Dear design office,

We build mid-size six-axis robots and need a servo motor for one axis. It carries a pinion, a brake that holds the arm when the supply fails, and a resolver. We would call off 2,000 a year and aim at 600 euros each.

It must give 6.8 N m continuously at 3,300 rpm (2,350 W) and 20 N m for acceleration, from our 234 V three-phase inverter. The teeth see up to 3,000 N across the axis and 1,600 N along it, both ways. The brake holds at least 10 N m and releases on 24 V. Bearings should last 20,000 hours at rated torque and speed.

The motor plugs into an oil-filled gear case: bore 120 H7, four M10 bolts on PCD 155, tightened from the motor's side. Our wheel needs a pinion of ten teeth, normal module 1.5, 20° left-hand helix, shift +0.35. The wheel's teeth lie 73 to 93 mm in front of the mounting face, and only the pinion may reach beyond 72 mm.

Behind that face, the motor without its loose leads has 200 mm under our closed cover. The cover takes four M5 countersunk screws on PCD 105, 40° either side of vertical, above and below. Ambient reaches 45 °C and there is no cooling air. The arm carries the motor, so 11 kg is the limit.

Both ends of each phase, the brake, earth and a thermal sensor circuit go to our 12-way plug, 5.08 mm pitch. Our board feeds a one-pole-pair resolver with 7 V at 4 kHz through a 9-pin D-sub.

Our own fitters overhaul motors on the bench. They must be able to change the brake and both bearings without disturbing the winding.

We expect a normal motor maker's shop: presses, winding, lathes, mills, gear cutting, grinding, welding and assembly. We also expect the usual suppliers of castings, forgings, mouldings, sheet metal, powder parts, magnets, heat treatment and plating.

Regards,
Purchasing, robot division

## Design

**1. What the teeth do to the motor**

The pinion's pitch diameter is 10 × 1.5 / cos 20° = 15.96 mm. Rated torque gives 6.8 / 0.00798 = 852 N round the pitch circle. With the separating force that is 914 N across the axis, and 852 × tan 20° = 310 N along it. At 20 N m these become about 2,690 N and 910 N, inside the stated 3,000 N and 1,600 N. I size life on the rated forces and strength on the stated limits.

**2. A short, wide motor between the bolts**

The M10 bolts are tightened from behind. Their 22 mm spot faces start at a radius of 66.5 mm, so the body must stay inside that. I take a 120 mm body with a 108 mm stator, which leaves a 6 mm wall. The rear plate, 127 mm across, clears the spot faces by about 1 mm where its sides run out to the screw corners.

The stator bore is 63 mm and the stack 63 mm long. Torque goes with bore squared times length, so a slimmer motor with a 50 mm bore would need 63 × (63/50)² = 100 mm of stack. That adds 37 mm to a motor whose resolver hub ends at 180.5 mm, and breaks the 200 mm limit.

The housing is aluminium A356. Both castings weigh about 2.3 kg; in iron they would weigh about 6.2 kg and take the motor past 13 kg.

**3. Brake and bearings leave through the rear**

Rotor, brake, bearings and rear plate form one unit, held by four M5 screws. The stator stays in the housing. This works because the front bearing, 62 mm outside, passes the 63 mm bore, and the 20 mm pinion passes the 25 mm seal. A front bearing held in a separate front cover would allow a smaller stator bore, but would add a joint on the oil side.

**4. A pinion with no room for the hob**

Cut in one piece with the shaft, the tooth roots would lie 5.9 mm below the 25 mm seal track. A 50 mm hob then needs about 16 mm of run-out, and only 2 mm lie between shaft end and wheel. So the pinion is separate. Its 13 mm shank is slimmer than the 13.3 mm root circle, and the hob runs out over it.

The shank is pressed 28 mm into the shaft with 0.025 mm of interference. That gives about 145 MPa of pressure and, at friction 0.1, a grip of about 95 N m. A 4 mm spring pin secures it, and the front bearing covers the pin. At 3,000 N the shank bends with 3,000 × 13.6 / 217 = 188 MPa where the socket begins to grip; 1,600 N of thrust can add 71 MPa. Together that is 259 MPa, under half the core's yield of about 590 MPa. Fatigue isn't shown: the bending reverses at every half turn of the shaft, so the notch effect at the socket's mouth must still be worked out.

**5. One bearing for side load, one for thrust**

The tooth force acts 35 mm in front of the front bearing, and the bearings are 180 mm apart. The front one takes 914 × 215 / 180 = 1,090 N, and about 1,100 N with the tilt from the thrust. A 6206 with C = 19.5 kN then lasts (19,500 / 1,100)³ million turns, about 28,000 hours at 3,300 rpm. If it took the thrust as well, its outer ring would have to be clamped both ways deep in the nose. Once the rotor is in, that takes screws through the nose's front, each sealed against the oil.

So the 6206 floats under a wave washer, and a double-row 3204 at the rear takes thrust both ways. A lock nut clamps the 3204's inner ring; the brake's spigot and a shim clamp its outer ring. Forward thrust of 1,600 N loads the brake's three M5 mounting screws with 533 N each, and rearward thrust the four plate screws with 400 N each.

The 6206 sits in a steel bush, since an aluminium seat would outgrow the bearing by about 0.05 mm over 80 K.

**6. Torque, and smooth torque**

At 6.8 N m the air gap carries a shear of 6.8 / (π/2 × 0.063³) = 17 kPa, and 51 kPa at peak. That calls for neodymium magnets. I expect 1 N m per ampere when hot, still to be tested. Rated current in 1.12 mm wire is then 6.9 A/mm².

Six poles and 18 slots give one slot per pole and phase: nine equal coils. They would cog at every 20° slot pitch. Skewing the stack would twist the slots and hinder winding, so I skew the rotor: four rows of magnets, each 5° on from the last. Pegs on the sintered cores set that angle, and ribs locate the magnets. A glass bandage covers them and leaves 0.4 mm of air.

**7. A brake that oil cannot reach easily**

A brake beside the front bearing would be wetted by a weeping shaft seal. It goes behind the stator, on the rear plate's inner face. Nine springs of 62 N clamp a disc between two plates: 2 × 0.35 × 558 N × 0.031 m = 12.1 N m. The coil pulls the armature back by 0.2 mm. Three spacers set that gap and guide the armature.

**8. Oil out, heat out**

A double-lip FKM seal closes the nose. The flange's O-ring has a 4 mm cord in a groove 3.1 mm deep, between pilot and bolt holes.

Each phase holds 305 g of wire, about 35 m and 0.83 Ω hot, so copper loss is 3 × 6.8² × 0.83 = 115 W. It leaves through the stator's shrink fit, the housing and the gear case. The 0.09 mm fit stretches the wall with about 72,000 × 0.09 / 108 = 60 MPa. It also swells the pilot, which is therefore turned 0.07 mm small. A dog screw keys the stack in case heat slackens the fit.

**9. Leads and resolver**

The power, brake and thermistor leads pass the brake's rim side by side. Together with the earth lead they leave through one sealed 13 mm hole. The bought resolver sits outside, where three clamps let it be turned to its zero.

**How the pieces are made**

- Housing and rear plate: gravity die cast, then turned and drilled. A housing milled from solid would start as 11 kg of billet, which the price does not allow. The back of the housing's flange has 1.5° of draft.
- Laminations: stamped, 360,000 a year, which pays for a progressive die.
- Rotor cores: pressed and sintered, so ribs and pegs cost no machining. All their features lie along the press stroke.
- Shaft: turned 42CrMo4, with hardened seal track and ground journals.
- Pinion: turned, hobbed, case-hardened, shank ground.
- Bush: turned, shrunk in, then bored true to the pilot.
- Brake: body and hub turned from steel, disc from aluminium; armature and pressure plate laser cut and ground.
- Spacers, clamps and balance rings: turned.
- Bought: bearings, seals, magnets, linings, wire, resolver, plugs, screws.

**Assembly and service**

1. Weld the stack; insulate, wind and varnish it.
2. Build the brake round a splined mandrel and gauge its gap.
3. Press and pin the pinion; shrink on rings and cores, bond the magnets, wind the bandage, fit the brake hub.
4. Slide on the brake in the open; fit shim, rear bearing, nut and rear plate, screw the brake to the plate, then press on the front bearing.
5. Shrink the bush into the housing, bore and wash it. Add wave washer and dog screw; warm the body and drop in the stator.
6. Guide in the rotor unit, screw on the plate and press in the seal.
7. Fit and align the resolver; add sleeves, sealant, plugs, O-ring and pinion guard.

For service, the contacts are drawn from the power plug and the lead sealant is cut. Four screws then free the unit, and the winding stays put.

**Check against the brief**

- 6.8 N m continuous at 45 °C: to be tested, as it depends on the gear case taking the heat.
- 3,300 rpm on 234 V: to be tested. At 1 N m/A the back-EMF is 200 V between lines, so little voltage is left for peak torque at full speed: at 20 A the copper takes another 29 V, which leaves 5 V before inductance. 20 N m at 3,300 rpm is therefore unlikely. The robot division must say up to what speed it needs 20 N m; full speed would take fewer turns and more current.
- 20 N m peak: to be tested for the magnets and winding.
- 3,000 N and 1,600 N: shank (259 of about 590 MPa), press fit (20 of 95 N m) and screws (533 N of about 8 kN for an M5 8.8) hold statically; the shank's fatigue is open. Flank pressure, estimated at 1,000 to 1,250 MPa at peak torque, and fretting at the socket's mouth are to be tested.
- Brake, 10 N m: met, 12.1 N m with dry linings. Release on 24 V: to be tested.
- Bearings, 20,000 hours: met for fatigue, about 28,000 at the front and, with some 0.7 kN on the 3204, about 100,000 at the rear. Grease life is to be tested.
- 11 kg: met, at an estimated 9.5 kg.
- 200 mm behind the face: met, 180.5 mm.
- Nothing but pinion beyond 72 mm: met; the shaft ends at 71 mm.
- Wheel and cover: met, with the specified teeth from 71 to 94.5 mm and four M5 threads on PCD 105, 40° from vertical.
- Plug and resolver: pitch, 11 used ways and 9-pin D-sub as asked; the pin assignments are mine, and the robot division must confirm them.
- Gear case: bolts met with socket heads, since the rear plate leaves hardly any room for a socket wrench on hexagon heads; the pilot's fit in 120 H7 is to be tested, as it rests on an estimated 0.07 mm of swelling.
- Service without disturbing the winding: met, but the rotor needs a guide fixture against the magnets' pull, and the resolver must be aligned again.
- 2,000 a year: the dies and presses suit it.
- 600 euros: not costed, which must be done before release. Cast housings, stamped sheets and sintered cores serve it.

Weak spots: the nose has no drain, so oil that passes the seal stays in the motor. On the linings it could let the arm drop, so before release a daily test must be agreed with the robot division: the controller loads the closed brake with 10 N m, from the arm's weight and the motor together, and, if it slips, lowers the arm to rest and blocks further work. The shrink fit also loosens with heat; I estimate 0.04 mm left at full load, and the tolerances of bore and stack have yet to be set so that they don't use it up.

design.py (build123d, millimetres) builds the pieces and their assembly, and ends with product, the parts list, where each made piece names the folder of its shop programs. Its other words: bodies: what moves as one, the first standing still; joins: how the copies of a body hold; joints: a tree, each at 0 in the pose drawn; after: joints that move first; loose: taken away before the rest moves; flexible: thin and springy; stops: copies that meet at the end of a range; springs: their two ends; cables: drawn only; order: each copy with the way it comes from, and how far; show: about six seconds of the product at work; stands: false if it is held, hung or bolted down; mounted: what a wall, door or bench holds; part_of: the larger machine; in_place: wound, tied or threaded where it sits; yearly: how many are made in a year; spec: the ratings, loads, sizes and flows of such a product; drives: what moves each axis; tolerances: datums, sizes and fits that matter, by piece. Part 1 of 2:

FILE: design.py
"""Robot axis motor: six-pole servo motor with holding brake, resolver and helical pinion.

Every piece is built about the motor's axis, Z. In the motor's frame z = 0 is the flange's
mounting face, the pinion points to -Z, and X is to the right and Y up as seen from the rear.
The stator stays in the housing. Rotor, bearings, brake and rear plate are one unit, which four screws let out to the rear.
"""
from functools import cache
from math import acos, atan, cos, degrees, pi, radians, sin, sqrt, tan

from build123d import *


# ---- Housing: nose, pilot, flange and body in one casting
NOSE_Z, NOSE_D, NOSE_EDGE, NOSE_CROWN = -69.5, 119, 9, 1.5
PILOT_D, PILOT_Z, PILOT_SWELL = 120, -11, 0.07  # pilot 120 h7 in the gear case, once the stator's shrink fit has swollen it
FLANGE_W, FLANGE_CROWN, FLANGE_DRAFT, FLANGE_CORNERS, FLANGE_T, FLANGE_EDGE = 143, 74, 3, 174, 13, 4
GUSSET_FOOT, GUSSET_ASIDE, GUSSET_SLOPE, GUSSET_FLANK = 69.5, 12.5, 30, 20  # between the bolts behind the flange
DRAFT = 1.5  # of the faces that look along the axis; the die parts on the plane x = 0
BOLT_PCD, BOLT_HOLE, SPOT_D, SPOT_Z = 155, 12, 22, 10  # four M10 bolts on PCD 155
FLANGE_RING_ID, FLANGE_CORD, GROOVE_ID, GROOVE_OD, GROOVE_DEPTH = 127, 4, 128, 138, 3.1
BODY_D, BODY_END, CAST_R = 120, 128, 4
PAD_Z, PAD_W, PAD_R = 102, 80, 8.5
SEAL_D, SEAL_W, SEAL_Z = 47, 7, -68
GARTER_D, GARTER_WIRE, GARTER_Z = 30.6, 1.6, 2.4  # the spring round the seal's lip
LIP_D = 43  # between seal and front bearing
ROOM_D, FLOOR_Z = 105, -38  # room for the front end turns
KIDNEY_R, KIDNEY_W, KIDNEY_ARC, KIDNEY_Z, KIDNEY_ANGLES = 44.5, 10, 96, -58, (0, 120, 240)  # cored pockets round the bearing
MOUTH_D, UNDERCUT_W, UNDERCUT_DEPTH = 110, 2.65, 0.5  # the bore behind the stator, and the relief at its shoulder
LOCK_ANGLE, LOCK_Z, LOCK_L, DOG_D, DOG_L = 225, 43, 8, 4, 1.75  # M6 dog screw that guides and keys the stator
LEAD_IN = 0.5

# ---- Bearings (bore, outside, width, inner ring's outside, rows of balls)
# The front one floats and takes the pinion's side load: 1100 N at rated torque, for 28,000 hours at full speed.
# Its clearance is C3, since the pinion's shank swells the journal under it.
FRONT_BEARING, FRONT_Z = (30, 62, 16, 40.4, 1), -56
# The rear one is clamped at both rings and takes the helix's thrust both ways, with 0.025 of end play at most.
REAR_BEARING, REAR_Z = (20, 47, 20.6, 28.6, 2), 122
FRONT_END, REAR_END = FRONT_Z + FRONT_BEARING[2], REAR_Z + REAR_BEARING[2]
WAVE_OD, WAVE_ID, WAVE_T, WAVES, WAVE_ROOM, WAVE_SQUEEZE = 61, 52, 0.6, 4, 3, 0.1  # 180 N of preload
BUSH_D, BUSH_SHRINK, BUSH_PLAY = 68, 0.08, 0.02  # the front bearing's steel seat; its bore is sized last, to 62 G6, after it is shrunk in
BUSH_Z = FRONT_Z - WAVE_ROOM
SHIM_ID, SHIM_T = 37, 0.5  # picked 0.03 to 0.08 thicker than its room, so that the brake's spigot clamps the rear bearing's outer ring
NUT_PITCH, NUT_D, NUT_FACE_D, NUT_L, NUT_SLOT = 1, 32, 26, 6, (4, 2)  # KM 4
HUB_CLIP, END_PLAY = (24.9, 1.2, 1.3, 3.1), 0.04  # groove diameter, thickness, groove width, breadth: DIN 471 26
PIN_D, PIN_WALL, PIN_SLOT = 4, 0.8, 0.5  # spring pins ISO 8752

# ---- Rear plate
PLATE_T, PLATE_D, PLATE_FLATS, PLATE_CORNER = 13, 127, 127, 6
PLATE_END = BODY_END + PLATE_T
SCREW_PCD, SCREW_ANGLES, SCREW_L, CBORE_D, CBORE_DEPTH = 126, (60, 120, 240, 300), 20, 9.5, 5.2
SCREW_TAP = (15, 18)  # tapped and drilled depth
COVER_PCD, COVER_ANGLES, COVER_TAP, COVER_SINK = 105, (50, 130, 230, 310), (8, 10.5), 6  # M5, for the robot's connection box
SEAT_BOSS_D, SEAT_BOSS_END = 69, 151
LEAD_R, LEAD_ANGLE, LEAD_HOLE = 42, -15, 13
SPIGOT_Z, SPIGOT_PLAY, PLATE_BORE = 119, 0.08, 40  # the spigot's face carries the brake
PLATE_RING_ID, PLATE_CORD, PLATE_GROOVE_D, PLATE_GROOVE_W, PLATE_GROOVE_Z = 106, 2, 106.8, 2.65, 123
POCKET_R, POCKET_W, POCKET_Z, POCKET_ARCS, POCKET_DRAFT = 38, 17, 135, ((-33, 22), (68, 142), (198, 262)), 2
BAY_R, BAY_W, BAY_ARC = 43.5, 15, 26  # lets the leads in past the brake's rim
EARTH_R, EARTH_ANGLE, EARTH_SEAT_D, EARTH_Z, EARTH_TAP = 38, -52, 14, 125.5, (8, 10)
LUG_T, EARTH_WASHER = 0.8, (9, 4.3, 0.5)

# ---- Shaft and pinion
TEETH, MODULE, SHIFT, HELIX, BACKLASH = 10, 1.5, 0.35, -20, 0.1  # helix angle
PINION_Z, SHOULDER_Z, TOOTH_CHAMFER = -94.5, -71, 0.6  # the teeth run up to the shaft's end
PITCH_D = TEETH * MODULE / cos(radians(HELIX))
TIP_D = PITCH_D + 2 * MODULE * (1 + SHIFT)
SHANK_D, SHANK_L, SHANK_R, SHANK_FIT = 13, 28, 0.8, 0.025  # the pinion's shank, pressed into the shaft and pinned
SOCKET_MOUTH, SOCKET_DEPTH, SOCKET_DRILL = 14.8, 29, (12, 30)
PINION_PIN_Z, PINION_PIN_L = -50, 28  # under the front bearing, which keeps it in
TRACK_D = 25  # the seal's track: the bearing passes over it without touching
COLLAR_D, CORE_SEAT_D, HUB_SEAT_D, RELIEF_D, RELIEF_W = 38, 34, 26, 18.5, 2.5
TAIL_D, TAIL_END = 10, 180
FRONT_CENTRE, TAIL_CENTRE = (4, 6.3, 8), (3.3, 4.4, 8)  # centre holes: drill, mouth, depth
KEY_W, KEY_H, KEY_L, KEY_DEPTH, KEYWAY_TOP = 8, 7, 18, 4, 16.3  # DIN 6885
PRESS, BEARING_FIT, SLIP = 0.05, 0.01, 0.02  # oversize of pressed seats and of k5 journals, undersize of slip fits
GUARD_D, GUARD_WALL, GUARD_L = 22.4, 1.4, 26  # a soft tube that is stretched over the whole length of the teeth
ROTOR_ANGLE = 5

# ---- Stator: 18 slots, 6 poles; its bore passes the front bearing
STATOR_D, STATOR_BORE, STACK_Z, SHEET, SHEETS, SHRINK = 108, 63, -14, 0.35, 180, 0.09
STACK_L = SHEET * SHEETS
STACK_END = STACK_Z + STACK_L
SLOTS, POLES, TOOTH_W, SLOT_MOUTH = 18, 6, 5.8, 2.4
SLOT_PITCH = 360 / SLOTS
TIP_R, SLOT_TOP, SLOT_BOTTOM, SLOT_CORNER = 32.4, 33.3, 45, 1.5
STATOR_ANGLE = LEAD_ANGLE - SLOT_PITCH / 2
NOTCH_R, NOTCH_ANGLES = 2, [SLOT_PITCH / 2 + a for a in (60, 180, 300)]  # they take the welds
KEYWAY_W, KEYWAY_FLOOR = DOG_D + 0.2, 52.3
LINER_T, CUFF, WEDGE_T, WEDGE_LAP = 0.25, 2, 0.35, 3.5  # the wedge's legs lap the liner from inside
END_TURN_R, END_TURN_W, END_TURN_H, FOOT_H, END_GAP = (37, 47), 5.9, 14, 3, 0.5
OVERHANG = CUFF + FOOT_H + END_TURN_H + 2 * END_GAP
PAPER_T, PAPER_RISE, PAPER_SHORT = 0.2, 1.5, 3.2  # phase paper: it stands above a coil's head, and stops short of its legs
LINK_R, LINK_D, LINK_SLEEVE_D, LINK_OPEN, POST_W = (46, 42, 38), 2.6, 3.3, 35, 1.8  # links between the three coils of a phase
LINK_Z = STACK_END + OVERHANG + PAPER_RISE + LINK_SLEEVE_D / 2
PTC_D, PTC_L = 2.4, 8
PTC_R, PTC_Z = END_TURN_R[1] + END_TURN_W / 2 + 0.7, STACK_END + OVERHANG - END_TURN_H / 2  # bedded in an end turn

# ---- Rotor: one core for each row of magnets
CORE_D, MAGNET_T, MAGNET_ARC, MAGNET_ROWS, BANDAGE_T = 54.6, 3.5, 50, 4, 0.3
ROTOR_D, CORE_L, SKEW = CORE_D + 2 * MAGNET_T, STACK_L / MAGNET_ROWS, SLOT_PITCH / MAGNET_ROWS
MAGNET_PLAY = 0.25  # a magnet drops in between the ribs of the cores before and behind its own, or a ring; epoxy fills the gaps
MAGNET_L = CORE_L - MAGNET_PLAY
MAGNET_ANGLES = [360 / POLES * pole + SKEW * row for row in range(MAGNET_ROWS) for pole in range(POLES)]
RIB_H, RIB_PLAY = 1.2, 0.2  # a rib fills each gap between the magnets, but for so many degrees a side
PEG_R, PEG_D, PEG_H, PEG_DRAFT, PEG_PLAY, PEG_HOLE = 22, 4, 1.2, 15, 0.1, 4.5  # two pegs turn each core by the skew against the one before
RING_D, RING_T = 60, 5

# ---- Spring-applied brake, 24 V 24 W, 12 N m, on the rear plate; its stations count forward from there
BRAKE_D, BRAKE_BORE, BRAKE_L, BRAKE_PCD = 92, 34, 19, 80
BRAKE_SPIGOT = REAR_Z - SPIGOT_Z - SHIM_T
COIL_ID, COIL_OD, COIL_DEPTH, COIL_EXIT_W, COIL_EXIT_DEPTH = 47, 68, 13.5, 4, 9
AIR_GAP, ARMATURE_T, ARMATURE_RECESS, DISC_T, DISC_D, PRESSURE_T, PRESSURE_ID = 0.2, 7.5, 3.5, 5.5, 70, 4.5, 54
LINING_T, DISC_HUB_D, DISC_HUB_L = 1.5, 52, 8  # DISC_T is taken over both linings
ARMATURE_AT = BRAKE_L + AIR_GAP
DISC_AT = ARMATURE_AT + ARMATURE_T
PRESSURE_AT = DISC_AT + DISC_T
SPACER_D, SPACER_BORE, SPACER_EDGE, SPACER_PLAY, HEAD_NOTCH = 8, 4.2, 0.2, 0.2, 10
SPACER_L = AIR_GAP + ARMATURE_T + DISC_T
SPRING_OD, SPRING_WIRE, SPRING_COILS, SPRING_FREE, SPRING_HOLE, SPRING_DEPTH = 7, 1.1, 8, 22, 7.5, 15
MOUNT_ANGLES = [120 * k for k in range(3)]
SPACER_ANGLES = [a + 72 for a in MOUNT_ANGLES]
SPRING_ANGLES = [a + b for a in MOUNT_ANGLES for b in (24, 48, 96)]
COIL_EXIT_ANGLE, BRAKE_PIN_ANGLE, BRAKE_PIN_L = 60, 228, 10  # the pin clocks the brake, with its leads at the lead hole
BRAKE_ANGLE = LEAD_ANGLE + COIL_EXIT_ANGLE
MOUNT_L, MOUNT_TAP, BRAKE_SCREW_L, BRAKE_SCREW_TAP = 30, (13, 16), 25, (10, 12.5)
SPLINE_TEETH, SPLINE_MODULE, SPLINE_L, SPLINE_PLAY, SPLINE_LEAD = 34, 1.25, 10, 0.08, 1.2  # the teeth of hub and disc are bevelled to their roots
BRAKE_HUB_Z, BRAKE_HUB_D, BRAKE_HUB_L = 73.5, 38, 20
BRAKE_HUB_END, KEY_Z = BRAKE_HUB_Z + BRAKE_HUB_L, BRAKE_HUB_Z + BRAKE_HUB_L / 2

# ---- Resolver and its clamps
RESOLVER_Z, RESOLVER_L, RESOLVER_D, RESOLVER_BORE = 149, 26, 43, 40
RESOLVER_FLANGE_D, RESOLVER_FLANGE_L, RESOLVER_GAP_D, RESOLVER_HUB_D, RESOLVER_HUB_L = 47, 5, 28, 18.5, 31.5
RESOLVER_EXIT_ANGLE, RESOLVER_EXIT_Z, SET_SCREW_ANGLES, SET_SCREW_Z = 72, 15, (-45, -135), 28.8
CLAMP_R, CLAMP_ANGLES, CLAMP_D, CLAMP_FOOT_D, CLAMP_BORE, CLAMP_T, CLAMP_TAP = 26.5, (60, 180, 300), 9.5, 5.6, 3.2, 2, (7, 9)
CLAMP_BITE = 0.2  # the foot is short by so much, so that the rim bears on the resolver's flange first
CLAMP_Z = SEAT_BOSS_END + CLAMP_BITE
CLAMP_FOOT = RESOLVER_Z + RESOLVER_FLANGE_L - CLAMP_Z

# ---- Plugs and leads
PLUG_PITCH, PLUG_W, PLUG_D, PLUG_L, PLUG_SKIRT, CONTACT_Z = 5.08, 21.5, 16.5, 23, 8, 4
PLUG_AT = Plane((-5, -39, 169), x_dir=(0.1, -0.76, -0.64), z_dir=(-0.98, 0.04, -0.2))
DSUB_L, DSUB_W, DSUB_HOLES, DSUB_PITCH, DSUB_ROWS, DSUB_BACK = 30.8, 12.5, 25, 2.77, 2.84, 11  # IEC 60807-3, shell E
DSUB_AT = Plane((-40, 55, 170), x_dir=(-cos(radians(19)), -sin(radians(19)), 0), z_dir=(sin(radians(19)), -cos(radians(19)), 0))
PHASE_WIRE, EARTH_WIRE, THIN_WIRE, SIGNAL_WIRE = 2.4, 2.2, 1.2, 1.1
POWER_SLEEVE, PTC_SLEEVE, SIGNAL_SLEEVE = (9.6, 9.1), (3, 2.6), (4.9, 4)
POWER_SLEEVE_FLARE = 2.6
LEAD_SEAL_T, BOND = 5.5, 0.04
LANE_R, PHASE_LANES, BRAKE_LANE, PTC_LANES = 50.5, (10, 6.5, 1.6), 4, {1: 14.5, -1: 12.5}  # the leads pass the brake side by side, so many degrees from their hole

CLEARANCE = {3: 3.4, 4: 4.5, 5: 5.5}
COARSE = {3: 0.5, 4: 0.7, 5: 0.8, 6: 1}
UP, DOWN = (Align.CENTER, Align.CENTER, Align.MIN), (Align.CENTER, Align.CENTER, Align.MAX)


def polar(r, angle, z=None):
    flat = (r * cos(radians(angle)), r * sin(radians(angle)))
    return flat if z is None else (*flat, z)


def around(r, angles, z=0):
    return [Location(polar(r, a, z), (0, 0, a)) for a in angles]


def outline(points, plane=Plane.XY):
    """A face through the corners (u, v) or (u, v, corner radius)."""
    with BuildSketch(plane) as sketch:
        with BuildLine():
            FilletPolyline(*[p[:2] for p in points], radius=[p[2] if len(p) > 2 else 0 for p in points], close=True)
        make_face()
    return sketch.sketch


def section(points):
    """The half section of a round piece, corners as (diameter, z) or (diameter, z, corner radius)."""
    return outline([(d / 2, *rest) for d, *rest in points], Plane.XZ)


def ring(outer, inner, z0, z1, edge=0.0):
    """The half section of a plain ring, with its edges broken."""
    if not edge:
        return [(inner, z0), (outer, z0), (outer, z1), (inner, z1)]
    return [(inner, z0 + edge), (inner + 2 * edge, z0), (outer - 2 * edge, z0), (outer, z0 + edge),
            (outer, z1 - edge), (outer - 2 * edge, z1), (inner + 2 * edge, z1), (inner, z1 - edge)]


def turned(points):
    with BuildPart() as part:
        revolve(section(points), Axis.Z)
    return part.part


def tapped(m, depths):
    """What a blind tapped hole takes away, from z = 0 down: thread, core hole and the drill's point."""
    core, (thread, drill) = m - COARSE[m], depths
    return turned([(0, 0), (m, 0), (m, -thread), (core, -thread), (core, -drill), (0, -drill - 0.3 * core)])


def drilled(d, depth, angle=118):
    """What a blind drill takes away, from z = 0 down."""
    return turned([(0, 0), (d, 0), (d, -depth), (0, -depth - d / 2 / tan(radians(angle / 2)))])


def arc(r, start, end):
    return Edge.make_three_point_arc(*[polar(r, a) for a in (start, (start + end) / 2, end)])


def clip_groove(face, way, clip):
    """Both flanks of the groove for a clip that lies in front of (-1) or behind (1) a face; the loaded flank sets the play."""
    loaded = face + way * (clip[1] + END_PLAY)
    return sorted((loaded, loaded - way * clip[2]))


def gear_flank(teeth, module, shift=0.0, helix=0.0, backlash=0.0, tip=1.0, root=1.25):
    """An involute flank of 20 degrees in the transverse section: (radius, angle from the tooth's middle), from root to tip."""
    pitch_r = teeth * module / cos(radians(helix)) / 2
    pressure = atan(tan(radians(20)) / cos(radians(helix)))
    base_r, tip_r, root_r = pitch_r * cos(pressure), pitch_r + module * (tip + shift), pitch_r - module * (root - shift)
    half = (pi / 2 + 2 * shift * tan(radians(20))) / teeth - backlash / pitch_r / 2 + tan(pressure) - pressure
    start_r = max(base_r, root_r)
    radii = [start_r + (tip_r - start_r) * k / 4 for k in range(5)]
    flank = [(r, degrees(half - tan(acos(base_r / r)) + acos(base_r / r))) for r in radii]
    return [(root_r, flank[0][1]), *flank[1:]]


def gear_outline(teeth, flank):
    """The first tooth is centred on +X."""
    root_r, tip_r = flank[0][0], flank[-1][0]
    with BuildSketch() as sketch:
        with BuildLine():
            for a in (360 * k / teeth for k in range(teeth)):
                Spline(*[polar(r, a - w) for r, w in flank])
                ThreePointArc(polar(tip_r, a - flank[-1][1]), polar(tip_r, a), polar(tip_r, a + flank[-1][1]))
                Spline(*[polar(r, a + w) for r, w in reversed(flank)])
                ThreePointArc(polar(root_r, a + flank[0][1]), polar(root_r, a + 180 / teeth), polar(root_r, a + 360 / teeth - flank[0][1]))
        make_face()
    return sketch.sketch


# ================================================================ Housing and rear plate
SEAL_END = SEAL_Z + SEAL_W
NOSE = [(SEAL_D + 2, NOSE_Z), (NOSE_D, NOSE_Z + NOSE_CROWN, NOSE_EDGE)]
PILOT = [(NOSE_D, PILOT_Z), (PILOT_D - PILOT_SWELL, PILOT_Z + LEAD_IN), (PILOT_D - PILOT_SWELL, 0), (FLANGE_CORNERS, 0)]
# The stator's seat is open to the rear, and takes a stack that is up to 3 longer.
STATOR_SEAT = [(MOUTH_D + 1.5, BODY_END), (MOUTH_D, BODY_END - 2), (MOUTH_D, STACK_END + 6), (STATOR_D, STACK_END + 3), (STATOR_D, STACK_Z), (ROOM_D, STACK_Z), (ROOM_D, FLOOR_Z)]
BUSH_SEAT = [(BUSH_D + 1, FLOOR_Z), (BUSH_D, FLOOR_Z - LEAD_IN), (BUSH_D, BUSH_Z), (LIP_D, BUSH_Z)]
SEAL_SEAT = [(LIP_D, SEAL_END), (SEAL_D, SEAL_END), (SEAL_D, NOSE_Z + 1)]


def flange_outline():
    """Square, with draft on the two edges that cross the parting plane."""
    edge = FLANGE_CROWN - FLANGE_W / 2 * tan(radians(FLANGE_DRAFT))
    return outline([(FLANGE_W / 2, -edge), (FLANGE_W / 2, edge), (0, FLANGE_CROWN), (-FLANGE_W / 2, edge), (-FLANGE_W / 2, -edge), (0, -FLANGE_CROWN)])


def kidneys(top):
    with BuildPart() as pockets:
        with BuildSketch(Plane.XY.offset(KIDNEY_Z)):
            for a in KIDNEY_ANGLES:
                SlotArc(arc(KIDNEY_R, a - KIDNEY_ARC / 2, a + KIDNEY_ARC / 2), KIDNEY_W)
        extrude(amount=top - KIDNEY_Z)
        fillet(pockets.edges().group_by(Axis.Z)[0], CAST_R)
    return pockets.part


def slab(front, back, front_draft=0.0, back_draft=0.0):
    """All between two stations; a drafted face falls away on both sides of the parting plane."""
    reach = FLANGE_CORNERS / 2 + 10
    faces = [[(-way * reach, z - way * reach * tan(radians(draft))), *[(0, z)] * bool(draft), (way * reach, z - way * reach * tan(radians(draft)))]
             for z, draft, way in ((front, front_draft, -1), (back, back_draft, 1))]
    with BuildPart() as part:
        extrude(outline(faces[0] + faces[1], Plane.XZ), reach, both=True)
    return part.part


def gussets():
    """Above and below, the flange rises toward the body between two flanks that run beside the bolts' spot faces."""
    aside, inner = GUSSET_ASIDE * sqrt(2), BODY_D / 4
    with BuildPart() as gusset:
        plan = outline([(way * (y - aside), y) for way, y in ((-1, inner), (1, inner), (1, GUSSET_FOOT), (-1, GUSSET_FOOT))], Plane.XY.offset(FLANGE_T - 2.5))
        extrude(plan, 18, dir=(0, 0, 1), taper=GUSSET_FLANK)
        add(Location((0, GUSSET_FOOT, FLANGE_T), (-GUSSET_SLOPE, 0, 0)) * slab(-FLANGE_W, -0.5, 0, DRAFT), mode=Mode.INTERSECT)
        mirror(about=Plane.XZ)
    return gusset.part


def housing_skin(front, end):
    """The outside: front is the half section from the nose to the flange's rim, end the body's length."""
    half, top = PAD_W / 2, PLATE_FLATS / 2
    edge = top - half * tan(radians(DRAFT))
    with BuildPart() as pad:
        extrude(outline([(0, -top), (half, -edge, PAD_R), (half, edge, PAD_R), (0, top)]), end, dir=(0, 0, 1))
        add(slab(PAD_Z, end, DRAFT), mode=Mode.INTERSECT)
        fillet([e for e in pad.faces().sort_by(Axis.Z)[0].edges() if e.center().X > 1], 2.5)
        mirror(about=Plane.YZ)
    with BuildPart() as skin:
        revolve(section([(0, NOSE_Z), *front, (FLANGE_CORNERS, FLANGE_T + 1), (0, FLANGE_T + 1)]), Axis.Z)
        extrude(flange_outline(), -NOSE_Z + 1, both=True, mode=Mode.INTERSECT)
        side, back = FLANGE_W / 2, FLANGE_T - FLANGE_W / 2 * tan(radians(DRAFT))
        extrude(outline([(-side, NOSE_Z - 1), (side, NOSE_Z - 1), (side, back, FLANGE_EDGE), (0, FLANGE_T), (-side, back, FLANGE_EDGE)], Plane.XZ), FLANGE_W, both=True, mode=Mode.INTERSECT)
        foot = FLANGE_T - 2  # the body's fillet starts inside the flange
        revolve(section([(0, foot), (BODY_D + 2.5 * CAST_R, foot), (BODY_D, FLANGE_T + 1.5, 2 * CAST_R), (BODY_D, end), (0, end)]), Axis.Z)
        add(pad.part)
        add(gussets())
    return skin.part


@cache
def make_housing():
    with BuildPart() as housing:
        add(housing_skin(NOSE + PILOT, BODY_END))
        revolve(section([(0, BODY_END), *STATOR_SEAT, *BUSH_SEAT, *SEAL_SEAT, NOSE[0], (0, NOSE_Z)]), Axis.Z, mode=Mode.SUBTRACT)
        revolve(section(ring(STATOR_D + 2 * UNDERCUT_DEPTH, ROOM_D, STACK_Z, STACK_Z + UNDERCUT_W)), Axis.Z, mode=Mode.SUBTRACT)
        revolve(section(ring(GROOVE_OD, GROOVE_ID, 0, GROOVE_DEPTH)), Axis.Z, mode=Mode.SUBTRACT)
        add(kidneys(FLOOR_Z), mode=Mode.SUBTRACT)
        with PolarLocations(BOLT_PCD / 2, 4, 45):
            Cylinder(BOLT_HOLE / 2, FLANGE_T, align=UP, mode=Mode.SUBTRACT)
            with Locations((0, 0, SPOT_Z)):
                Cylinder(SPOT_D / 2, 2 * CAST_R, align=UP, mode=Mode.SUBTRACT)
        with Locations(around(SCREW_PCD / 2, SCREW_ANGLES, BODY_END)):
            add(tapped(5, SCREW_TAP), mode=Mode.SUBTRACT)
        with Locations(around((STATOR_D + BODY_D) / 4, [LOCK_ANGLE], LOCK_Z)):
            Cylinder(3, LOCK_L, rotation=(0, 90, 0), mode=Mode.SUBTRACT)
    return housing.part


def make_bearing_bush():
    return turned(ring(BUSH_D + BUSH_SHRINK, FRONT_BEARING[1] + BUSH_PLAY, 0, FLOOR_Z - BUSH_Z, LEAD_IN))


SPIGOT_D = MOUTH_D - SPIGOT_PLAY
SPIGOT = [(SPIGOT_D - 2, SPIGOT_Z), (SPIGOT_D, SPIGOT_Z + 1.5), (SPIGOT_D, PLATE_GROOVE_Z), (PLATE_GROOVE_D, PLATE_GROOVE_Z),
          (PLATE_GROOVE_D, PLATE_GROOVE_Z + PLATE_GROOVE_W), (SPIGOT_D, PLATE_GROOVE_Z + PLATE_GROOVE_W), (SPIGOT_D, BODY_END)]
REAR_SEAT = [(PLATE_BORE, REAR_END), (REAR_BEARING[1] + 0.01, REAR_END), (REAR_BEARING[1] + 0.01, SPIGOT_Z + LEAD_IN), (REAR_BEARING[1] + 1, SPIGOT_Z)]
RESOLVER_SEAT = [(RESOLVER_FLANGE_D + 1, SEAT_BOSS_END), (RESOLVER_FLANGE_D + 0.04, SEAT_BOSS_END - LEAD_IN), (RESOLVER_FLANGE_D + 0.04, RESOLVER_Z), (PLATE_BORE, RESOLVER_Z)]
MOUNT_HOLES, BRAKE_PIN_HOLE = [BRAKE_ANGLE - a for a in MOUNT_ANGLES], BRAKE_ANGLE - BRAKE_PIN_ANGLE


def plate_outline():
    """Two arcs, and four corners joined to them by tangents."""
    big, small = PLATE_D / 2, PLATE_CORNER
    centre = Vector(SCREW_PCD / 2 * cos(radians(SCREW_ANGLES[0])), PLATE_FLATS / 2 - small)
    lean = degrees(atan(centre.Y / centre.X) - acos((big - small) / centre.length))
    with BuildSketch() as sketch:
        with BuildLine():
            side = CenterArc((0, 0), big, -lean, 2 * lean)
            corner = CenterArc(centre, small, lean, 90 - lean)
            quarter = [corner, Line(side @ 1, corner @ 0)]
            mirror(quarter, Plane.XZ)
            mirror(about=Plane.YZ)
            for y in (PLATE_FLATS / 2, -PLATE_FLATS / 2):
                Line((-centre.X, y), (centre.X, y))
        make_face()
    return sketch.sketch


def plate_pockets(mouth):
    """Three cast pockets between the brake's screws, and the bay for the leads; they open at the station mouth."""
    slots = [*[(POCKET_R, POCKET_W, *ends) for ends in POCKET_ARCS], (BAY_R, BAY_W, LEAD_ANGLE - BAY_ARC / 2, LEAD_ANGLE + BAY_ARC / 2)]
    pockets = []
    for r, width, start, end in slots:
        with BuildPart() as pocket:
            with BuildSketch(Plane.XY.offset(mouth)):
                SlotArc(arc(r, start, end), width + 2 * (SPIGOT_Z - mouth) * tan(radians(POCKET_DRAFT)))
            extrude(amount=POCKET_Z - mouth, taper=POCKET_DRAFT)
            fillet(pocket.faces().sort_by(Axis.Z)[-1].edges(), 3)
        pockets.append(pocket.part)
    return pockets


@cache
def make_rear_plate():
    with BuildPart() as plate:
        with BuildSketch(Plane.XY.offset(BODY_END)):
            add(plate_outline())
            Circle(SPIGOT_D / 2 - 1, mode=Mode.SUBTRACT)
        extrude(amount=PLATE_T)
        boss = [(SPIGOT_D, PLATE_END), (SEAT_BOSS_D, PLATE_END), (SEAT_BOSS_D, SEAT_BOSS_END - LEAD_IN), (SEAT_BOSS_D - 1, SEAT_BOSS_END)]
        revolve(section(SPIGOT + boss + RESOLVER_SEAT + REAR_SEAT), Axis.Z)
        for pocket in plate_pockets(SPIGOT_Z - 1):
            add(pocket, mode=Mode.SUBTRACT)
        with Locations(polar(EARTH_R, EARTH_ANGLE, EARTH_Z)):
            Cylinder(EARTH_SEAT_D / 2, EARTH_Z - SPIGOT_Z, align=DOWN, mode=Mode.SUBTRACT)
            add(tapped(4, EARTH_TAP), rotation=(180, 0, 0), mode=Mode.SUBTRACT)
        with Locations(around(BRAKE_PCD / 2, MOUNT_HOLES, SPIGOT_Z)):
            add(tapped(5, MOUNT_TAP), rotation=(180, 0, 0), mode=Mode.SUBTRACT)
        with Locations(polar(BRAKE_PCD / 2, BRAKE_PIN_HOLE, SPIGOT_Z)):
            add(drilled(PIN_D, BRAKE_PIN_L / 2), rotation=(180, 0, 0), mode=Mode.SUBTRACT)
        with Locations(around(SCREW_PCD / 2, SCREW_ANGLES, PLATE_END)):
            CounterBoreHole(CLEARANCE[5] / 2, CBORE_D / 2, CBORE_DEPTH, PLATE_T)
        with Locations(around(COVER_PCD / 2, COVER_ANGLES, PLATE_END)):
            add(tapped(5, COVER_TAP), mode=Mode.SUBTRACT)
            Cone(0, COVER_SINK / 2, COVER_SINK / 2, align=DOWN, mode=Mode.SUBTRACT)
        with Locations(around(CLAMP_R, CLAMP_ANGLES, SEAT_BOSS_END)):
            add(tapped(3, CLAMP_TAP), mode=Mode.SUBTRACT)
        with Locations(polar(LEAD_R, LEAD_ANGLE, PLATE_END)):
            Hole(LEAD_HOLE / 2, PLATE_END - POCKET_Z + 4)
    return plate.part


# ================================================================ Rotor
CORE_Z, CORE_END = STACK_Z - RING_T, STACK_END + RING_T
JOURNALS = (TRACK_D - SLIP, FRONT_BEARING[0] + BEARING_FIT, CORE_SEAT_D + PRESS, HUB_SEAT_D - SLIP, REAR_BEARING[0] + BEARING_FIT, TAIL_D - SLIP)
THREAD_D, THREAD_Z, SHANK_END = REAR_BEARING[0], REAR_END + LEAD_IN, SHOULDER_Z + SHANK_L
SOCKET = [(SOCKET_MOUTH, SHOULDER_Z), (SHANK_D, SHOULDER_Z + (SOCKET_MOUTH - SHANK_D) / 2 / tan(radians(30))), (SHANK_D, SHOULDER_Z + SOCKET_DEPTH), (SOCKET_DRILL[0], SHOULDER_Z + SOCKET_DEPTH)]
PINION_FLANK = gear_flank(TEETH, MODULE, SHIFT, HELIX, BACKLASH)


def shaft_profile(stock=0.0, grooves=True):
    """From the front end to the tail's; stock is left on the diameters that are ground."""
    track, front, core, hub, rear, tail = (d + stock for d in JOURNALS)

    def groove(d, floor, z0, z1):
        return [(d, z0), (floor, z0), (floor, z1), (d, z1)] if grooves else []

    relief = [(RELIEF_D, THREAD_Z - RELIEF_W), (RELIEF_D, THREAD_Z), (THREAD_D, THREAD_Z)] if grooves else [(THREAD_D, THREAD_Z - 1)]
    return [(track - 2.4, SHOULDER_Z), (track, SHOULDER_Z + 2), (track, BUSH_Z), (front - 1.2, BUSH_Z), (front, BUSH_Z + 1.5), (front, FRONT_END),
            (COLLAR_D - 1, FRONT_END), (COLLAR_D, FRONT_END + LEAD_IN), (COLLAR_D, CORE_Z - LEAD_IN), (COLLAR_D - 1, CORE_Z), (core, CORE_Z), (core, CORE_END),
            (CORE_SEAT_D - 1, CORE_END + 1.5), (CORE_SEAT_D - 1, BRAKE_HUB_Z - LEAD_IN), (CORE_SEAT_D - 2, BRAKE_HUB_Z), (hub, BRAKE_HUB_Z),
            *groove(hub, HUB_CLIP[0], *clip_groove(BRAKE_HUB_END, 1, HUB_CLIP)), (hub, REAR_Z - LEAD_IN), (hub - 0.6, REAR_Z), (rear, REAR_Z), (rear, THREAD_Z - RELIEF_W),
            *relief, (THREAD_D, RESOLVER_Z - 0.7), (THREAD_D - 1.4, RESOLVER_Z), (tail, RESOLVER_Z), (tail, TAIL_END - LEAD_IN), (tail - 1, TAIL_END)]


def pinion_profile(stock=0.0):
    """The blank, from the teeth's end to the shank's; stock is left on the shank, which is ground."""
    shank = SHANK_D + SHANK_FIT + stock
    return [(TIP_D - 2 * TOOTH_CHAMFER, PINION_Z), (TIP_D, PINION_Z + TOOTH_CHAMFER), (TIP_D, SHOULDER_Z), (shank, SHOULDER_Z, SHANK_R), (shank, SHANK_END - 1.5), (shank - 0.8, SHANK_END)]


def centre_hole(z, way, sizes):
    drill, mouth, depth = sizes
    return [(0, z + way * (depth + 0.3 * drill)), (drill, z + way * depth), (drill, z + way * (mouth - drill) / 2 / tan(radians(30))), (mouth, z)]


@cache
def make_shaft():
    with BuildPart() as shaft:
        revolve(section([(0, SOCKET[-1][1]), *SOCKET[::-1], *shaft_profile(), *centre_hole(TAIL_END, -1, TAIL_CENTRE)[::-1]]), Axis.Z)
        with Locations((0, 0, SHOULDER_Z)):
            add(drilled(*SOCKET_DRILL, 140), rotation=(180, 0, 0), mode=Mode.SUBTRACT)
        with Locations((0, 0, PINION_PIN_Z)):
            Cylinder(PIN_D / 2, COLLAR_D, rotation=(0, 90, 0), mode=Mode.SUBTRACT)
        with BuildSketch(Plane.YZ.offset(HUB_SEAT_D / 2 - KEY_DEPTH)):
            with Locations((0, KEY_Z)):
                SlotOverall(KEY_L, KEY_W, rotation=90)
        extrude(amount=KEY_H, mode=Mode.SUBTRACT)
    return shaft.part


@cache
def make_pinion():
    """A piece of its own, so that the hob runs out freely over its shank."""
    # The flanks are crowned by 0.01, which is not drawn
    length, blank, air = SHOULDER_Z + SHANK_R + 0.5 - PINION_Z, pinion_profile(), TIP_D + 1
    twist = degrees(2 * length * tan(radians(HELIX)) / PITCH_D)
    with BuildPart() as pinion:
        teeth = gear_outline(TEETH, PINION_FLANK).face().moved(Pos(0, 0, PINION_Z))
        add(Solid.extrude_linear_with_rotation(teeth, (0, 0, PINION_Z), (0, 0, length), twist))
        with Locations((0, 0, SHOULDER_Z)):
            Cylinder(SHANK_D / 2 + 0.05, SHANK_L, align=UP)
        revolve(section([(air, SHOULDER_Z), *blank[3:], (air, SHANK_END)]), Axis.Z, mode=Mode.SUBTRACT)
        revolve(section([blank[0], (air, PINION_Z), (air, PINION_Z + TOOTH_CHAMFER + 0.5)]), Axis.Z, mode=Mode.SUBTRACT)
        revolve(section(centre_hole(PINION_Z, 1, FRONT_CENTRE) + [(0, PINION_Z)]), Axis.Z, mode=Mode.SUBTRACT)
        with Locations((0, 0, PINION_PIN_Z)):
            Cylinder(PIN_D / 2, air, rotation=(0, 90, 0), mode=Mode.SUBTRACT)
    return pinion.part


def core_outline(bore=CORE_SEAT_D):
    """The first magnet's seat runs from +X to MAGNET_ARC."""
    start, end = MAGNET_ARC + RIB_PLAY, 360 / POLES - RIB_PLAY
    with BuildSketch() as sketch:
        with PolarLocations(0, POLES):
            add(outline([polar(CORE_D / 4, start), polar(CORE_D, start), polar(CORE_D, end), polar(CORE_D / 4, end)]))
        Circle(CORE_D / 2 + RIB_H, mode=Mode.INTERSECT)
        Circle(CORE_D / 2)
        Circle(bore / 2, mode=Mode.SUBTRACT)
    return sketch.sketch


def core_blank(bore):
    """As pressed: pegs on its rear face, and their dimples in front."""
    def peg(d, height):
        return turned([(0, 0), (d, 0), (d - 2 * height * tan(radians(PEG_DRAFT)), height), (0, height)])

    with BuildPart() as core:
        extrude(core_outline(bore), CORE_L, dir=(0, 0, 1))
        with Locations(around(PEG_R, (SKEW, SKEW + 180), CORE_L)):
            add(peg(PEG_D, PEG_H))
        with Locations(around(PEG_R, (0, 180))):
            add(peg(PEG_D + PEG_PLAY, PEG_H + 0.3), mode=Mode.SUBTRACT)
    return core.part


def make_rotor_core():
    with BuildPart() as core:
        add(core_blank(CORE_SEAT_D))
        Cone(CORE_SEAT_D / 2 + LEAD_IN, CORE_SEAT_D / 2 - LEAD_IN, 2 * LEAD_IN, align=UP, mode=Mode.SUBTRACT)
    return core.part


def make_balance_ring():
    """The rear one's holes take the last core's pegs."""
    with BuildPart() as part:
        revolve(section(ring(RING_D, CORE_SEAT_D, 0, RING_T, LEAD_IN)), Axis.Z)
        with PolarLocations(PEG_R, 2):
            Cylinder(PEG_HOLE / 2, RING_T, align=UP, mode=Mode.SUBTRACT)
    return part.part


def make_magnet():
    with BuildPart() as magnet:
        revolve(section(ring(ROTOR_D, CORE_D + 0.1, 0, MAGNET_L)), Axis.Z, MAGNET_ARC)
    return magnet.part


def make_bandage():
    return turned(ring(ROTOR_D + 2 * BANDAGE_T, ROTOR_D, 0, STACK_L))


def make_pinion_guard():
    return turned(ring(GUARD_D, GUARD_D - 2 * GUARD_WALL, 0, GUARD_L))


def make_key():
    with BuildPart() as key:
        with BuildSketch(Plane.YZ):
            SlotOverall(KEY_L, KEY_W, rotation=90)
        extrude(amount=KEY_H)
    return key.part


# ================================================================ Stator
def slot_side(x, inset=0.0):
    """Half the slot's width at x, between parallel-sided teeth."""
    return x * tan(pi / SLOTS) - (TOOTH_W / 2 + inset) / cos(pi / SLOTS)


def mirrored(half):
    return half + [(x, -y, *rest) for x, y, *rest in reversed(half)]


def slot_room(top, inset):
    bottom = SLOT_BOTTOM - inset
    return mirrored([(top, slot_side(top, inset)), (bottom, slot_side(bottom, inset), SLOT_CORNER - inset)])


SLOT = mirrored([(STATOR_BORE / 2 - 1, SLOT_MOUTH / 2), (TIP_R, SLOT_MOUTH / 2), (SLOT_TOP, slot_side(SLOT_TOP)), (SLOT_BOTTOM, slot_side(SLOT_BOTTOM), SLOT_CORNER)])
KEYWAY = [tuple(Vector(x, y).rotate(Axis.Z, LOCK_ANGLE - STATOR_ANGLE))[:2] for x, y in mirrored([(KEYWAY_FLOOR, -KEYWAY_W / 2), (STATOR_D / 2 + 0.5, -KEYWAY_W / 2)])]
WEDGE_HALF, COPPER_TOP, LAP_END = slot_side(SLOT_TOP, LINER_T), SLOT_TOP + WEDGE_T, SLOT_TOP + WEDGE_LAP + 0.1
COPPER = mirrored([(COPPER_TOP, slot_side(COPPER_TOP, LINER_T + WEDGE_T), WEDGE_T), (LAP_END, slot_side(LAP_END, LINER_T + WEDGE_T)), (LAP_END, slot_side(LAP_END, LINER_T)),
                   slot_room(LAP_END, LINER_T)[1]])


@cache
def make_stator_lamination():
    with BuildPart() as lamination:
        with BuildSketch():
            Circle((STATOR_D + SHRINK) / 2)
            Circle(STATOR_BORE / 2, mode=Mode.SUBTRACT)
            with PolarLocations(0, SLOTS):
                add(outline(SLOT[::-1]), mode=Mode.SUBTRACT)
            with Locations(around(STATOR_D / 2, NOTCH_ANGLES)):
                Circle(NOTCH_R, mode=Mode.SUBTRACT)
            add(outline(KEYWAY), mode=Mode.SUBTRACT)
        extrude(amount=SHEET)
    return lamination.part


def make_slot_liner():
    """Its legs run up to the tooth tips."""
    with BuildPart() as liner:
        with BuildSketch():
            add(outline(slot_room(SLOT_TOP, 0)[::-1]))
            add(outline(slot_room(TIP_R, LINER_T)[::-1]), mode=Mode.SUBTRACT)
        extrude(amount=STACK_L + 2 * CUFF)
    return liner.part


def wedge_section():
    """A cap over the copper: its back closes the slot's mouth, and its legs lie inside the liner's."""
    lean = radians(SLOT_PITCH / 2)
    x, y = WEDGE_LAP * cos(lean), WEDGE_HALF + WEDGE_LAP * sin(lean)
    return outline(mirrored([(0, WEDGE_HALF, 2 * WEDGE_T), (x, y), (x + WEDGE_T * sin(lean), y - WEDGE_T * cos(lean)), (WEDGE_T, slot_side(COPPER_TOP, LINER_T + WEDGE_T), WEDGE_T)]))


def make_slot_wedge():
    with BuildPart() as wedge:
        extrude(wedge_section(), STACK_L + 2 * CUFF, dir=(0, 0, 1))
    return wedge.part


COIL_SPAN = 360 / POLES
HEAD_Z = STACK_L / 2 + OVERHANG - END_TURN_H  # from the stack's middle


def end_turn_r(angle):
    """A coil's head runs outward as it goes round, so that the nine coils lap each other."""
    return END_TURN_R[0] + (END_TURN_R[1] - END_TURN_R[0]) * angle / COIL_SPAN


HEAD = Edge.make_three_point_arc(*[polar(end_turn_r(a), a) for a in (0, COIL_SPAN / 2, COIL_SPAN)])


@cache
def coil():
    """One coil over three slots, about the stack's middle."""
    # Its 42 turns are drawn as one bundle
    foot = HEAD_Z - END_GAP - FOOT_H
    with BuildPart() as half:
        with BuildSketch(Plane.XY.offset(HEAD_Z)):
            SlotArc(HEAD, END_TURN_W)
        extrude(amount=END_TURN_H)
        fillet(half.faces().sort_by(Axis.Z)[-1].edges(), 2.5)
        with Locations(polar(END_TURN_R[0], 0, foot + 1), polar(END_TURN_R[1], COIL_SPAN, foot + 1)):
            Cylinder(END_TURN_W / 2 - 0.2, FOOT_H + 1, align=UP)
        with BuildSketch(Plane.XY.offset(foot)):
            with Locations(around(sum(END_TURN_R) / 2, (0, COIL_SPAN))):
                SlotCenterToCenter(END_TURN_R[1] - END_TURN_R[0] - 1, END_TURN_W + 1)
        extrude(amount=FOOT_H)
        with BuildSketch():
            with Locations(around(0, (0, COIL_SPAN))):
                add(outline(COPPER[::-1]))
        extrude(amount=foot + 1)
        mirror(about=Plane.XY)
    return half.part


def make_phase_paper():
    """Folded round a coil's head from below: it parts the head from those beside it and from the coils that it crosses. The head's middle lies on +X."""
    sweep_angle = degrees((HEAD.length - 2 * PAPER_SHORT) / HEAD.radius)
    inner, outer, top = END_TURN_W / 2, END_TURN_W / 2 + PAPER_T, END_TURN_H + PAPER_RISE
    trough = [(-outer, top), (-outer, -PAPER_T), (outer, -PAPER_T), (outer, top), (inner, top), (inner, 0), (-inner, 0), (-inner, top)]
    with BuildPart() as paper:
        revolve(outline([(HEAD.radius + r, z) for r, z in trough], Plane.XZ).rotate(Axis.Z, -sweep_angle / 2), Axis.Z, sweep_angle)
    return paper.part


def coil_starts(phase):
    return [2 * SLOT_PITCH * phase + 120 * k for k in range(3)]


def link(phase, outer, inner=0):
    """Its middle plane is z = 0."""
    with BuildPart() as part:
        with BuildSketch(Plane.XZ.rotated((0, 0, SLOT_PITCH / 2 + LINK_OPEN))):
            with Locations((LINK_R[phase], 0)):
                Circle(outer / 2)
                if inner:
                    Circle(inner / 2, mode=Mode.SUBTRACT)
        revolve(axis=Axis.Z, revolution_arc=360 - 2 * LINK_OPEN)
    return part.part


def posts(phase, z):
    along = COIL_SPAN * (LINK_R[phase] - END_TURN_R[0]) / (END_TURN_R[1] - END_TURN_R[0])
    return around(LINK_R[phase], [a + along for a in coil_starts(phase)], z)


def winding(phase):
    """Three coils in series; the links run round the rear and end on both sides of the lead hole."""
    # Each link really breaks at a coil, whose start and end it joins; both wires are drawn as one post
    link_z = LINK_Z - STACK_Z - STACK_L / 2
    with BuildPart() as part:
        with Locations((0, 0, link_z)):
            add(link(phase, LINK_D))
        with Locations(posts(phase, link_z)):
            Box(POST_W, POST_W, link_z - HEAD_Z - END_TURN_H + 1.2, align=DOWN)
        with Locations(around(0, coil_starts(phase))):
            add(coil())
        with Locations(around(PTC_R, [coil_starts(phase)[0] + COIL_SPAN], PTC_Z - STACK_Z - STACK_L / 2)):
            add(make_thermistor(), rotation=(90, 0, 0), mode=Mode.SUBTRACT)
    return part.part


def link_sleeve(phase):
    # The lengths of sleeve between the posts are drawn as one
    with BuildPart() as part:
        add(link(phase, LINK_SLEEVE_D, LINK_D + BOND))
        with Locations(posts(phase, 0)):
            Box(POST_W + 0.2, POST_W + 0.2, LINK_SLEEVE_D, align=DOWN, mode=Mode.SUBTRACT)
    return part.part


def make_winding_u():
    return winding(0)


def make_winding_v():
    return winding(1)


def make_winding_w():
    return winding(2)


def make_thermistor():
    with BuildPart() as bead:
        Cylinder(PTC_D / 2, PTC_L)
        fillet(bead.edges().filter_by(GeomType.CIRCLE), 0.5)
    return bead.part


# ================================================================ Brake
BRAKE_PILOT = REAR_BEARING[1] - 0.1  # centres the brake in the bearing's seat
BRAKE_BODY = [(BRAKE_BORE, LEAD_IN - BRAKE_SPIGOT), (BRAKE_BORE + 1, -BRAKE_SPIGOT), (BRAKE_PILOT - 1, -BRAKE_SPIGOT), (BRAKE_PILOT, LEAD_IN - BRAKE_SPIGOT), (BRAKE_PILOT, 0),
              (BRAKE_D - 1, 0), (BRAKE_D, LEAD_IN), (BRAKE_D, BRAKE_L - LEAD_IN), (BRAKE_D - 1, BRAKE_L), (BRAKE_BORE + 1, BRAKE_L), (BRAKE_BORE, BRAKE_L - LEAD_IN)]
HUB_FLANK = gear_flank(SPLINE_TEETH, SPLINE_MODULE, backlash=SPLINE_PLAY)

DISC_FLANK = gear_flank(SPLINE_TEETH, SPLINE_MODULE, backlash=-SPLINE_PLAY, tip=1.2, root=0.9)
SPLINE_ROOT_D, SPLINE_TIP_D, DISC_BORE, DISC_ROOT_D = (2 * flank[k][0] for flank in (HUB_FLANK, DISC_FLANK) for k in (0, -1))
BRAKE_HUB = [(HUB_SEAT_D, LEAD_IN), (HUB_SEAT_D + 1, 0), (SPLINE_ROOT_D - 0.4, 0), (SPLINE_TIP_D, SPLINE_LEAD), (SPLINE_TIP_D, SPLINE_L), (BRAKE_HUB_D, SPLINE_L),
             (BRAKE_HUB_D, BRAKE_HUB_L - LEAD_IN), (BRAKE_HUB_D - 1, BRAKE_HUB_L), (HUB_SEAT_D + 1, BRAKE_HUB_L), (HUB_SEAT_D, BRAKE_HUB_L - LEAD_IN)]
DISC = [(DISC_HUB_D - 0.6, 0), (DISC_HUB_D, 0.3), (DISC_HUB_D, LINING_T), (DISC_D, LINING_T), (DISC_D, DISC_T - LINING_T), (DISC_HUB_D, DISC_T - LINING_T),
        (DISC_HUB_D, DISC_HUB_L - 0.3), (DISC_HUB_D - 0.6, DISC_HUB_L), (DISC_ROOT_D + 0.4, DISC_HUB_L), (DISC_BORE - 0.1, DISC_HUB_L - SPLINE_LEAD), (DISC_BORE - 0.1, 0)]


@cache
def make_brake_body():
    with BuildPart() as body:
        revolve(section(BRAKE_BODY), Axis.Z)
        revolve(section(ring(COIL_OD, COIL_ID, BRAKE_L - COIL_DEPTH, BRAKE_L)), Axis.Z, mode=Mode.SUBTRACT)
        with Locations(around(BRAKE_PCD / 2 - 1, [COIL_EXIT_ANGLE], BRAKE_L)):
            Box(18, COIL_EXIT_W, COIL_EXIT_DEPTH, align=DOWN, mode=Mode.SUBTRACT)
        with Locations(around(BRAKE_PCD / 2, SPRING_ANGLES, BRAKE_L)):
            Hole(SPRING_HOLE / 2, SPRING_DEPTH)
        with Locations(around(BRAKE_PCD / 2, MOUNT_ANGLES, BRAKE_L)):
            Hole(CLEARANCE[5] / 2, BRAKE_L)
        with Locations(polar(BRAKE_PCD / 2, BRAKE_PIN_ANGLE, BRAKE_L)):
            Hole(CLEARANCE[PIN_D] / 2, BRAKE_L)
        with Locations(around(BRAKE_PCD / 2, SPACER_ANGLES, BRAKE_L)):
            add(tapped(4, BRAKE_SCREW_TAP), mode=Mode.SUBTRACT)
    return body.part


def make_brake_coil():
    return turned([(d, z, 0.5) for d, z in ring(COIL_OD - 0.4, COIL_ID + 0.4, 0, COIL_DEPTH - 0.7)])


def brake_plate_outline(bore, holes=None):
    """Armature and pressure plate: notched for the heads of the mounting screws."""
    with BuildSketch() as sketch:
        Circle(BRAKE_D / 2)
        Circle(bore / 2, mode=Mode.SUBTRACT)
        with Locations(around(BRAKE_PCD / 2 + HEAD_NOTCH / 2, MOUNT_ANGLES)):
            SlotCenterToCenter(HEAD_NOTCH, HEAD_NOTCH, mode=Mode.SUBTRACT)
        if holes:
            with Locations(around(BRAKE_PCD / 2, SPACER_ANGLES)):
                Circle(holes / 2, mode=Mode.SUBTRACT)
    return sketch.sketch


def make_armature():
    with BuildPart() as armature:
        extrude(brake_plate_outline(BRAKE_BORE, SPACER_D), ARMATURE_T)
        with Locations((0, 0, ARMATURE_T)):
            Hole(PRESSURE_ID / 2, ARMATURE_RECESS)
    return armature.part


def make_pressure_plate():
    with BuildPart() as plate:
        extrude(brake_plate_outline(PRESSURE_ID, CLEARANCE[4]), PRESSURE_T)
    return plate.part


def make_friction_disc():
    """The splined carrier of the two linings."""
    with BuildPart() as disc:
        revolve(section(DISC), Axis.Z)
        extrude(gear_outline(SPLINE_TEETH, DISC_FLANK), DISC_HUB_L, dir=(0, 0, 1), mode=Mode.SUBTRACT)
    return disc.part


def make_friction_lining():
    return turned(ring(DISC_D, DISC_HUB_D + 1, 0, LINING_T))


def make_brake_hub():
    with BuildPart() as hub:
        extrude(gear_outline(SPLINE_TEETH, HUB_FLANK), BRAKE_HUB_L, dir=(0, 0, 1))
        revolve(section(BRAKE_HUB), Axis.Z, mode=Mode.INTERSECT)
        Box(KEYWAY_TOP, KEY_W, BRAKE_HUB_L, align=(Align.MIN, Align.CENTER, Align.MIN), mode=Mode.SUBTRACT)
    return hub.part


def make_brake_spacer():
    return turned(ring(SPACER_D - SPACER_PLAY, SPACER_BORE, 0, SPACER_L, SPACER_EDGE))


def make_brake_spring():
    # Its coils are drawn as a tube
    return turned(ring(SPRING_OD, SPRING_OD - 2 * SPRING_WIRE, 0, SPRING_DEPTH + AIR_GAP))


# ================================================================ Resolver
CLAMP = [(CLAMP_BORE, 0), (CLAMP_FOOT_D, 0), (CLAMP_FOOT_D, CLAMP_FOOT), (CLAMP_D, CLAMP_FOOT), (CLAMP_D, CLAMP_FOOT + CLAMP_T), (CLAMP_BORE, CLAMP_FOOT + CLAMP_T)]
RESOLVER_FACE = RESOLVER_L - 1.5


def make_resolver_clamp():
    return turned(CLAMP)


def make_resolver_shell():
    """The stator's shell with its servo flange, the lead outlet, and the snap ring that closes it."""
    with BuildPart() as shell:
        revolve(section([(RESOLVER_BORE - 4, 0), (RESOLVER_FLANGE_D - 0.6, 0), (RESOLVER_FLANGE_D, 0.3), (RESOLVER_FLANGE_D, RESOLVER_FLANGE_L), (RESOLVER_D, RESOLVER_FLANGE_L),
                         (RESOLVER_D, RESOLVER_L - 0.3), (RESOLVER_D - 0.6, RESOLVER_L), (RESOLVER_BORE, RESOLVER_L), (RESOLVER_BORE, 1.5), (RESOLVER_BORE - 4, 1.5)]), Axis.Z)
        snap = section([(d, z, 0.3) for d, z in ring(RESOLVER_BORE + 1, RESOLVER_BORE - 2.2, RESOLVER_FACE, RESOLVER_FACE + 1)])
        revolve(snap.rotate(Axis.Z, -100), Axis.Z, 340)
        with BuildSketch(Plane.YZ.rotated((0, 0, RESOLVER_EXIT_ANGLE)).offset(RESOLVER_BORE / 2 - 1)):
            with Locations((0, RESOLVER_EXIT_Z)):
                Circle(2.2)
        extrude(amount=4, mode=Mode.SUBTRACT)
    return shell.part


def make_resolver_stator():
    """Potted windings: the sine and cosine stack in front, the rotary transformer behind it."""
    gap, wide = RESOLVER_GAP_D + 0.4, RESOLVER_GAP_D + 3
    return turned([(wide, 1.5), (RESOLVER_BORE, 1.5), (RESOLVER_BORE, RESOLVER_FACE), (gap, RESOLVER_FACE), (gap, 15), (wide, 15), (wide, 10), (gap, 10), (gap, 5), (wide, 5)])


def make_resolver_rotor():
    gap, slim = RESOLVER_GAP_D - 0.4, RESOLVER_GAP_D - 3
    return turned([(15, 1.5), (slim, 1.5, 1), (slim, 5), (gap, 5), (gap, 10), (slim, 10), (slim, 15), (gap, 15), (gap, RESOLVER_FACE), (15, RESOLVER_FACE)])


def make_resolver_hub():
    with BuildPart() as hub:
        revolve(section([(TAIL_D, 0.3), (TAIL_D + 0.6, 0), (15, 0), (15, RESOLVER_FACE), (RESOLVER_HUB_D, RESOLVER_FACE), (RESOLVER_HUB_D, RESOLVER_HUB_L - 0.3),
                         (RESOLVER_HUB_D - 0.6, RESOLVER_HUB_L), (TAIL_D + 0.6, RESOLVER_HUB_L), (TAIL_D, RESOLVER_HUB_L - 0.3)]), Axis.Z)
        with Locations(around(TAIL_D / 2 + 2, SET_SCREW_ANGLES, SET_SCREW_Z)):
            Cylinder(1.5, 6, rotation=(0, 90, 0), mode=Mode.SUBTRACT)
    return hub.part


# ================================================================ Standard parts
def ball_rows(bearing, play=0.0):
    bore, outside, width, _, rows = bearing
    with BuildPart() as balls:
        with Locations([(0, 0, width * (k + 0.5) / rows) for k in range(rows)]):
            Torus((bore + outside) / 4, 0.14 * (outside - bore) + play)
    return balls.part


def inner_ring(bearing):
    bore, _, width, race, _ = bearing
    with BuildPart() as part:
        revolve(section(ring(race, bore, 0, width, 0.5)), Axis.Z)
        add(ball_rows(bearing, 0.03), mode=Mode.SUBTRACT)
    return part.part


def outer_ring(bearing):
    # Balls, cage and seals are drawn as one with the ring
    _, outside, width, race, _ = bearing
    with BuildPart() as part:
        revolve(section(ring(outside, race + 0.6, 0, width, 0.5)), Axis.Z)
        add(ball_rows(bearing))
    return part.part


def make_bearing_shim():
    return turned(ring(REAR_BEARING[1] - 0.1, SHIM_ID, 0, SHIM_T))


def make_bearing_nut():
    with BuildPart() as nut:
        revolve(section([(THREAD_D, 0), (NUT_FACE_D, 0), (NUT_D, 1.7), (NUT_D, NUT_L), (THREAD_D, NUT_L)]), Axis.Z)
        with PolarLocations(NUT_D / 2, 4):
            Box(2 * NUT_SLOT[1], NUT_SLOT[0], NUT_L, align=UP, mode=Mode.SUBTRACT)
    return nut.part


def spring_pin(length):
    """About its middle."""
    with BuildPart() as pin:
        revolve(section(ring(PIN_D, PIN_D - 2 * PIN_WALL, -length / 2, length / 2, 0.25)), Axis.Z)
        with Locations((PIN_D / 2, 0)):
            Box(PIN_D, PIN_SLOT, length, mode=Mode.SUBTRACT)
    return pin.part


def make_hub_circlip():
    """Broadest opposite its gap, with an eye at each end."""
    groove, thick, _, breadth = HUB_CLIP
    seat, eye = groove / 2, 0.7 * breadth
    eye_r = seat + eye + 0.05
    eye_angle = degrees((eye + 2) / eye_r)
    with BuildPart() as part:
        with BuildSketch():
            with Locations((-0.2 * breadth, 0)):
                Circle(seat + 0.8 * breadth)
            Circle(seat, mode=Mode.SUBTRACT)
            add(outline([(0, 0), polar(groove, -eye_angle), polar(groove, eye_angle)]), mode=Mode.SUBTRACT)
            with Locations(around(eye_r, (-eye_angle, eye_angle))):
                Circle(eye)
                Circle(1, mode=Mode.SUBTRACT)
        extrude(amount=thick)
    return part.part


def make_wave_washer():
    """It is drawn a little into the bearing and the housing, which it presses apart."""
    rise = (WAVE_ROOM + 2 * WAVE_SQUEEZE - WAVE_T) / 2
    rims = [Edge.make_spline([polar(d / 2, a, rise * (1 + cos(radians(WAVES * a)))) for a in range(0, 360, 10)], periodic=True) for d in (WAVE_ID, WAVE_OD)]
    with BuildPart() as washer:
        add(Solid.extrude(Face.make_surface_from_curves(*rims), (0, 0, WAVE_T)))
    return washer.part


def o_ring(bore, cord):
    with BuildPart() as part:
        Torus((bore + cord) / 2, cord / 2)
    return part.part
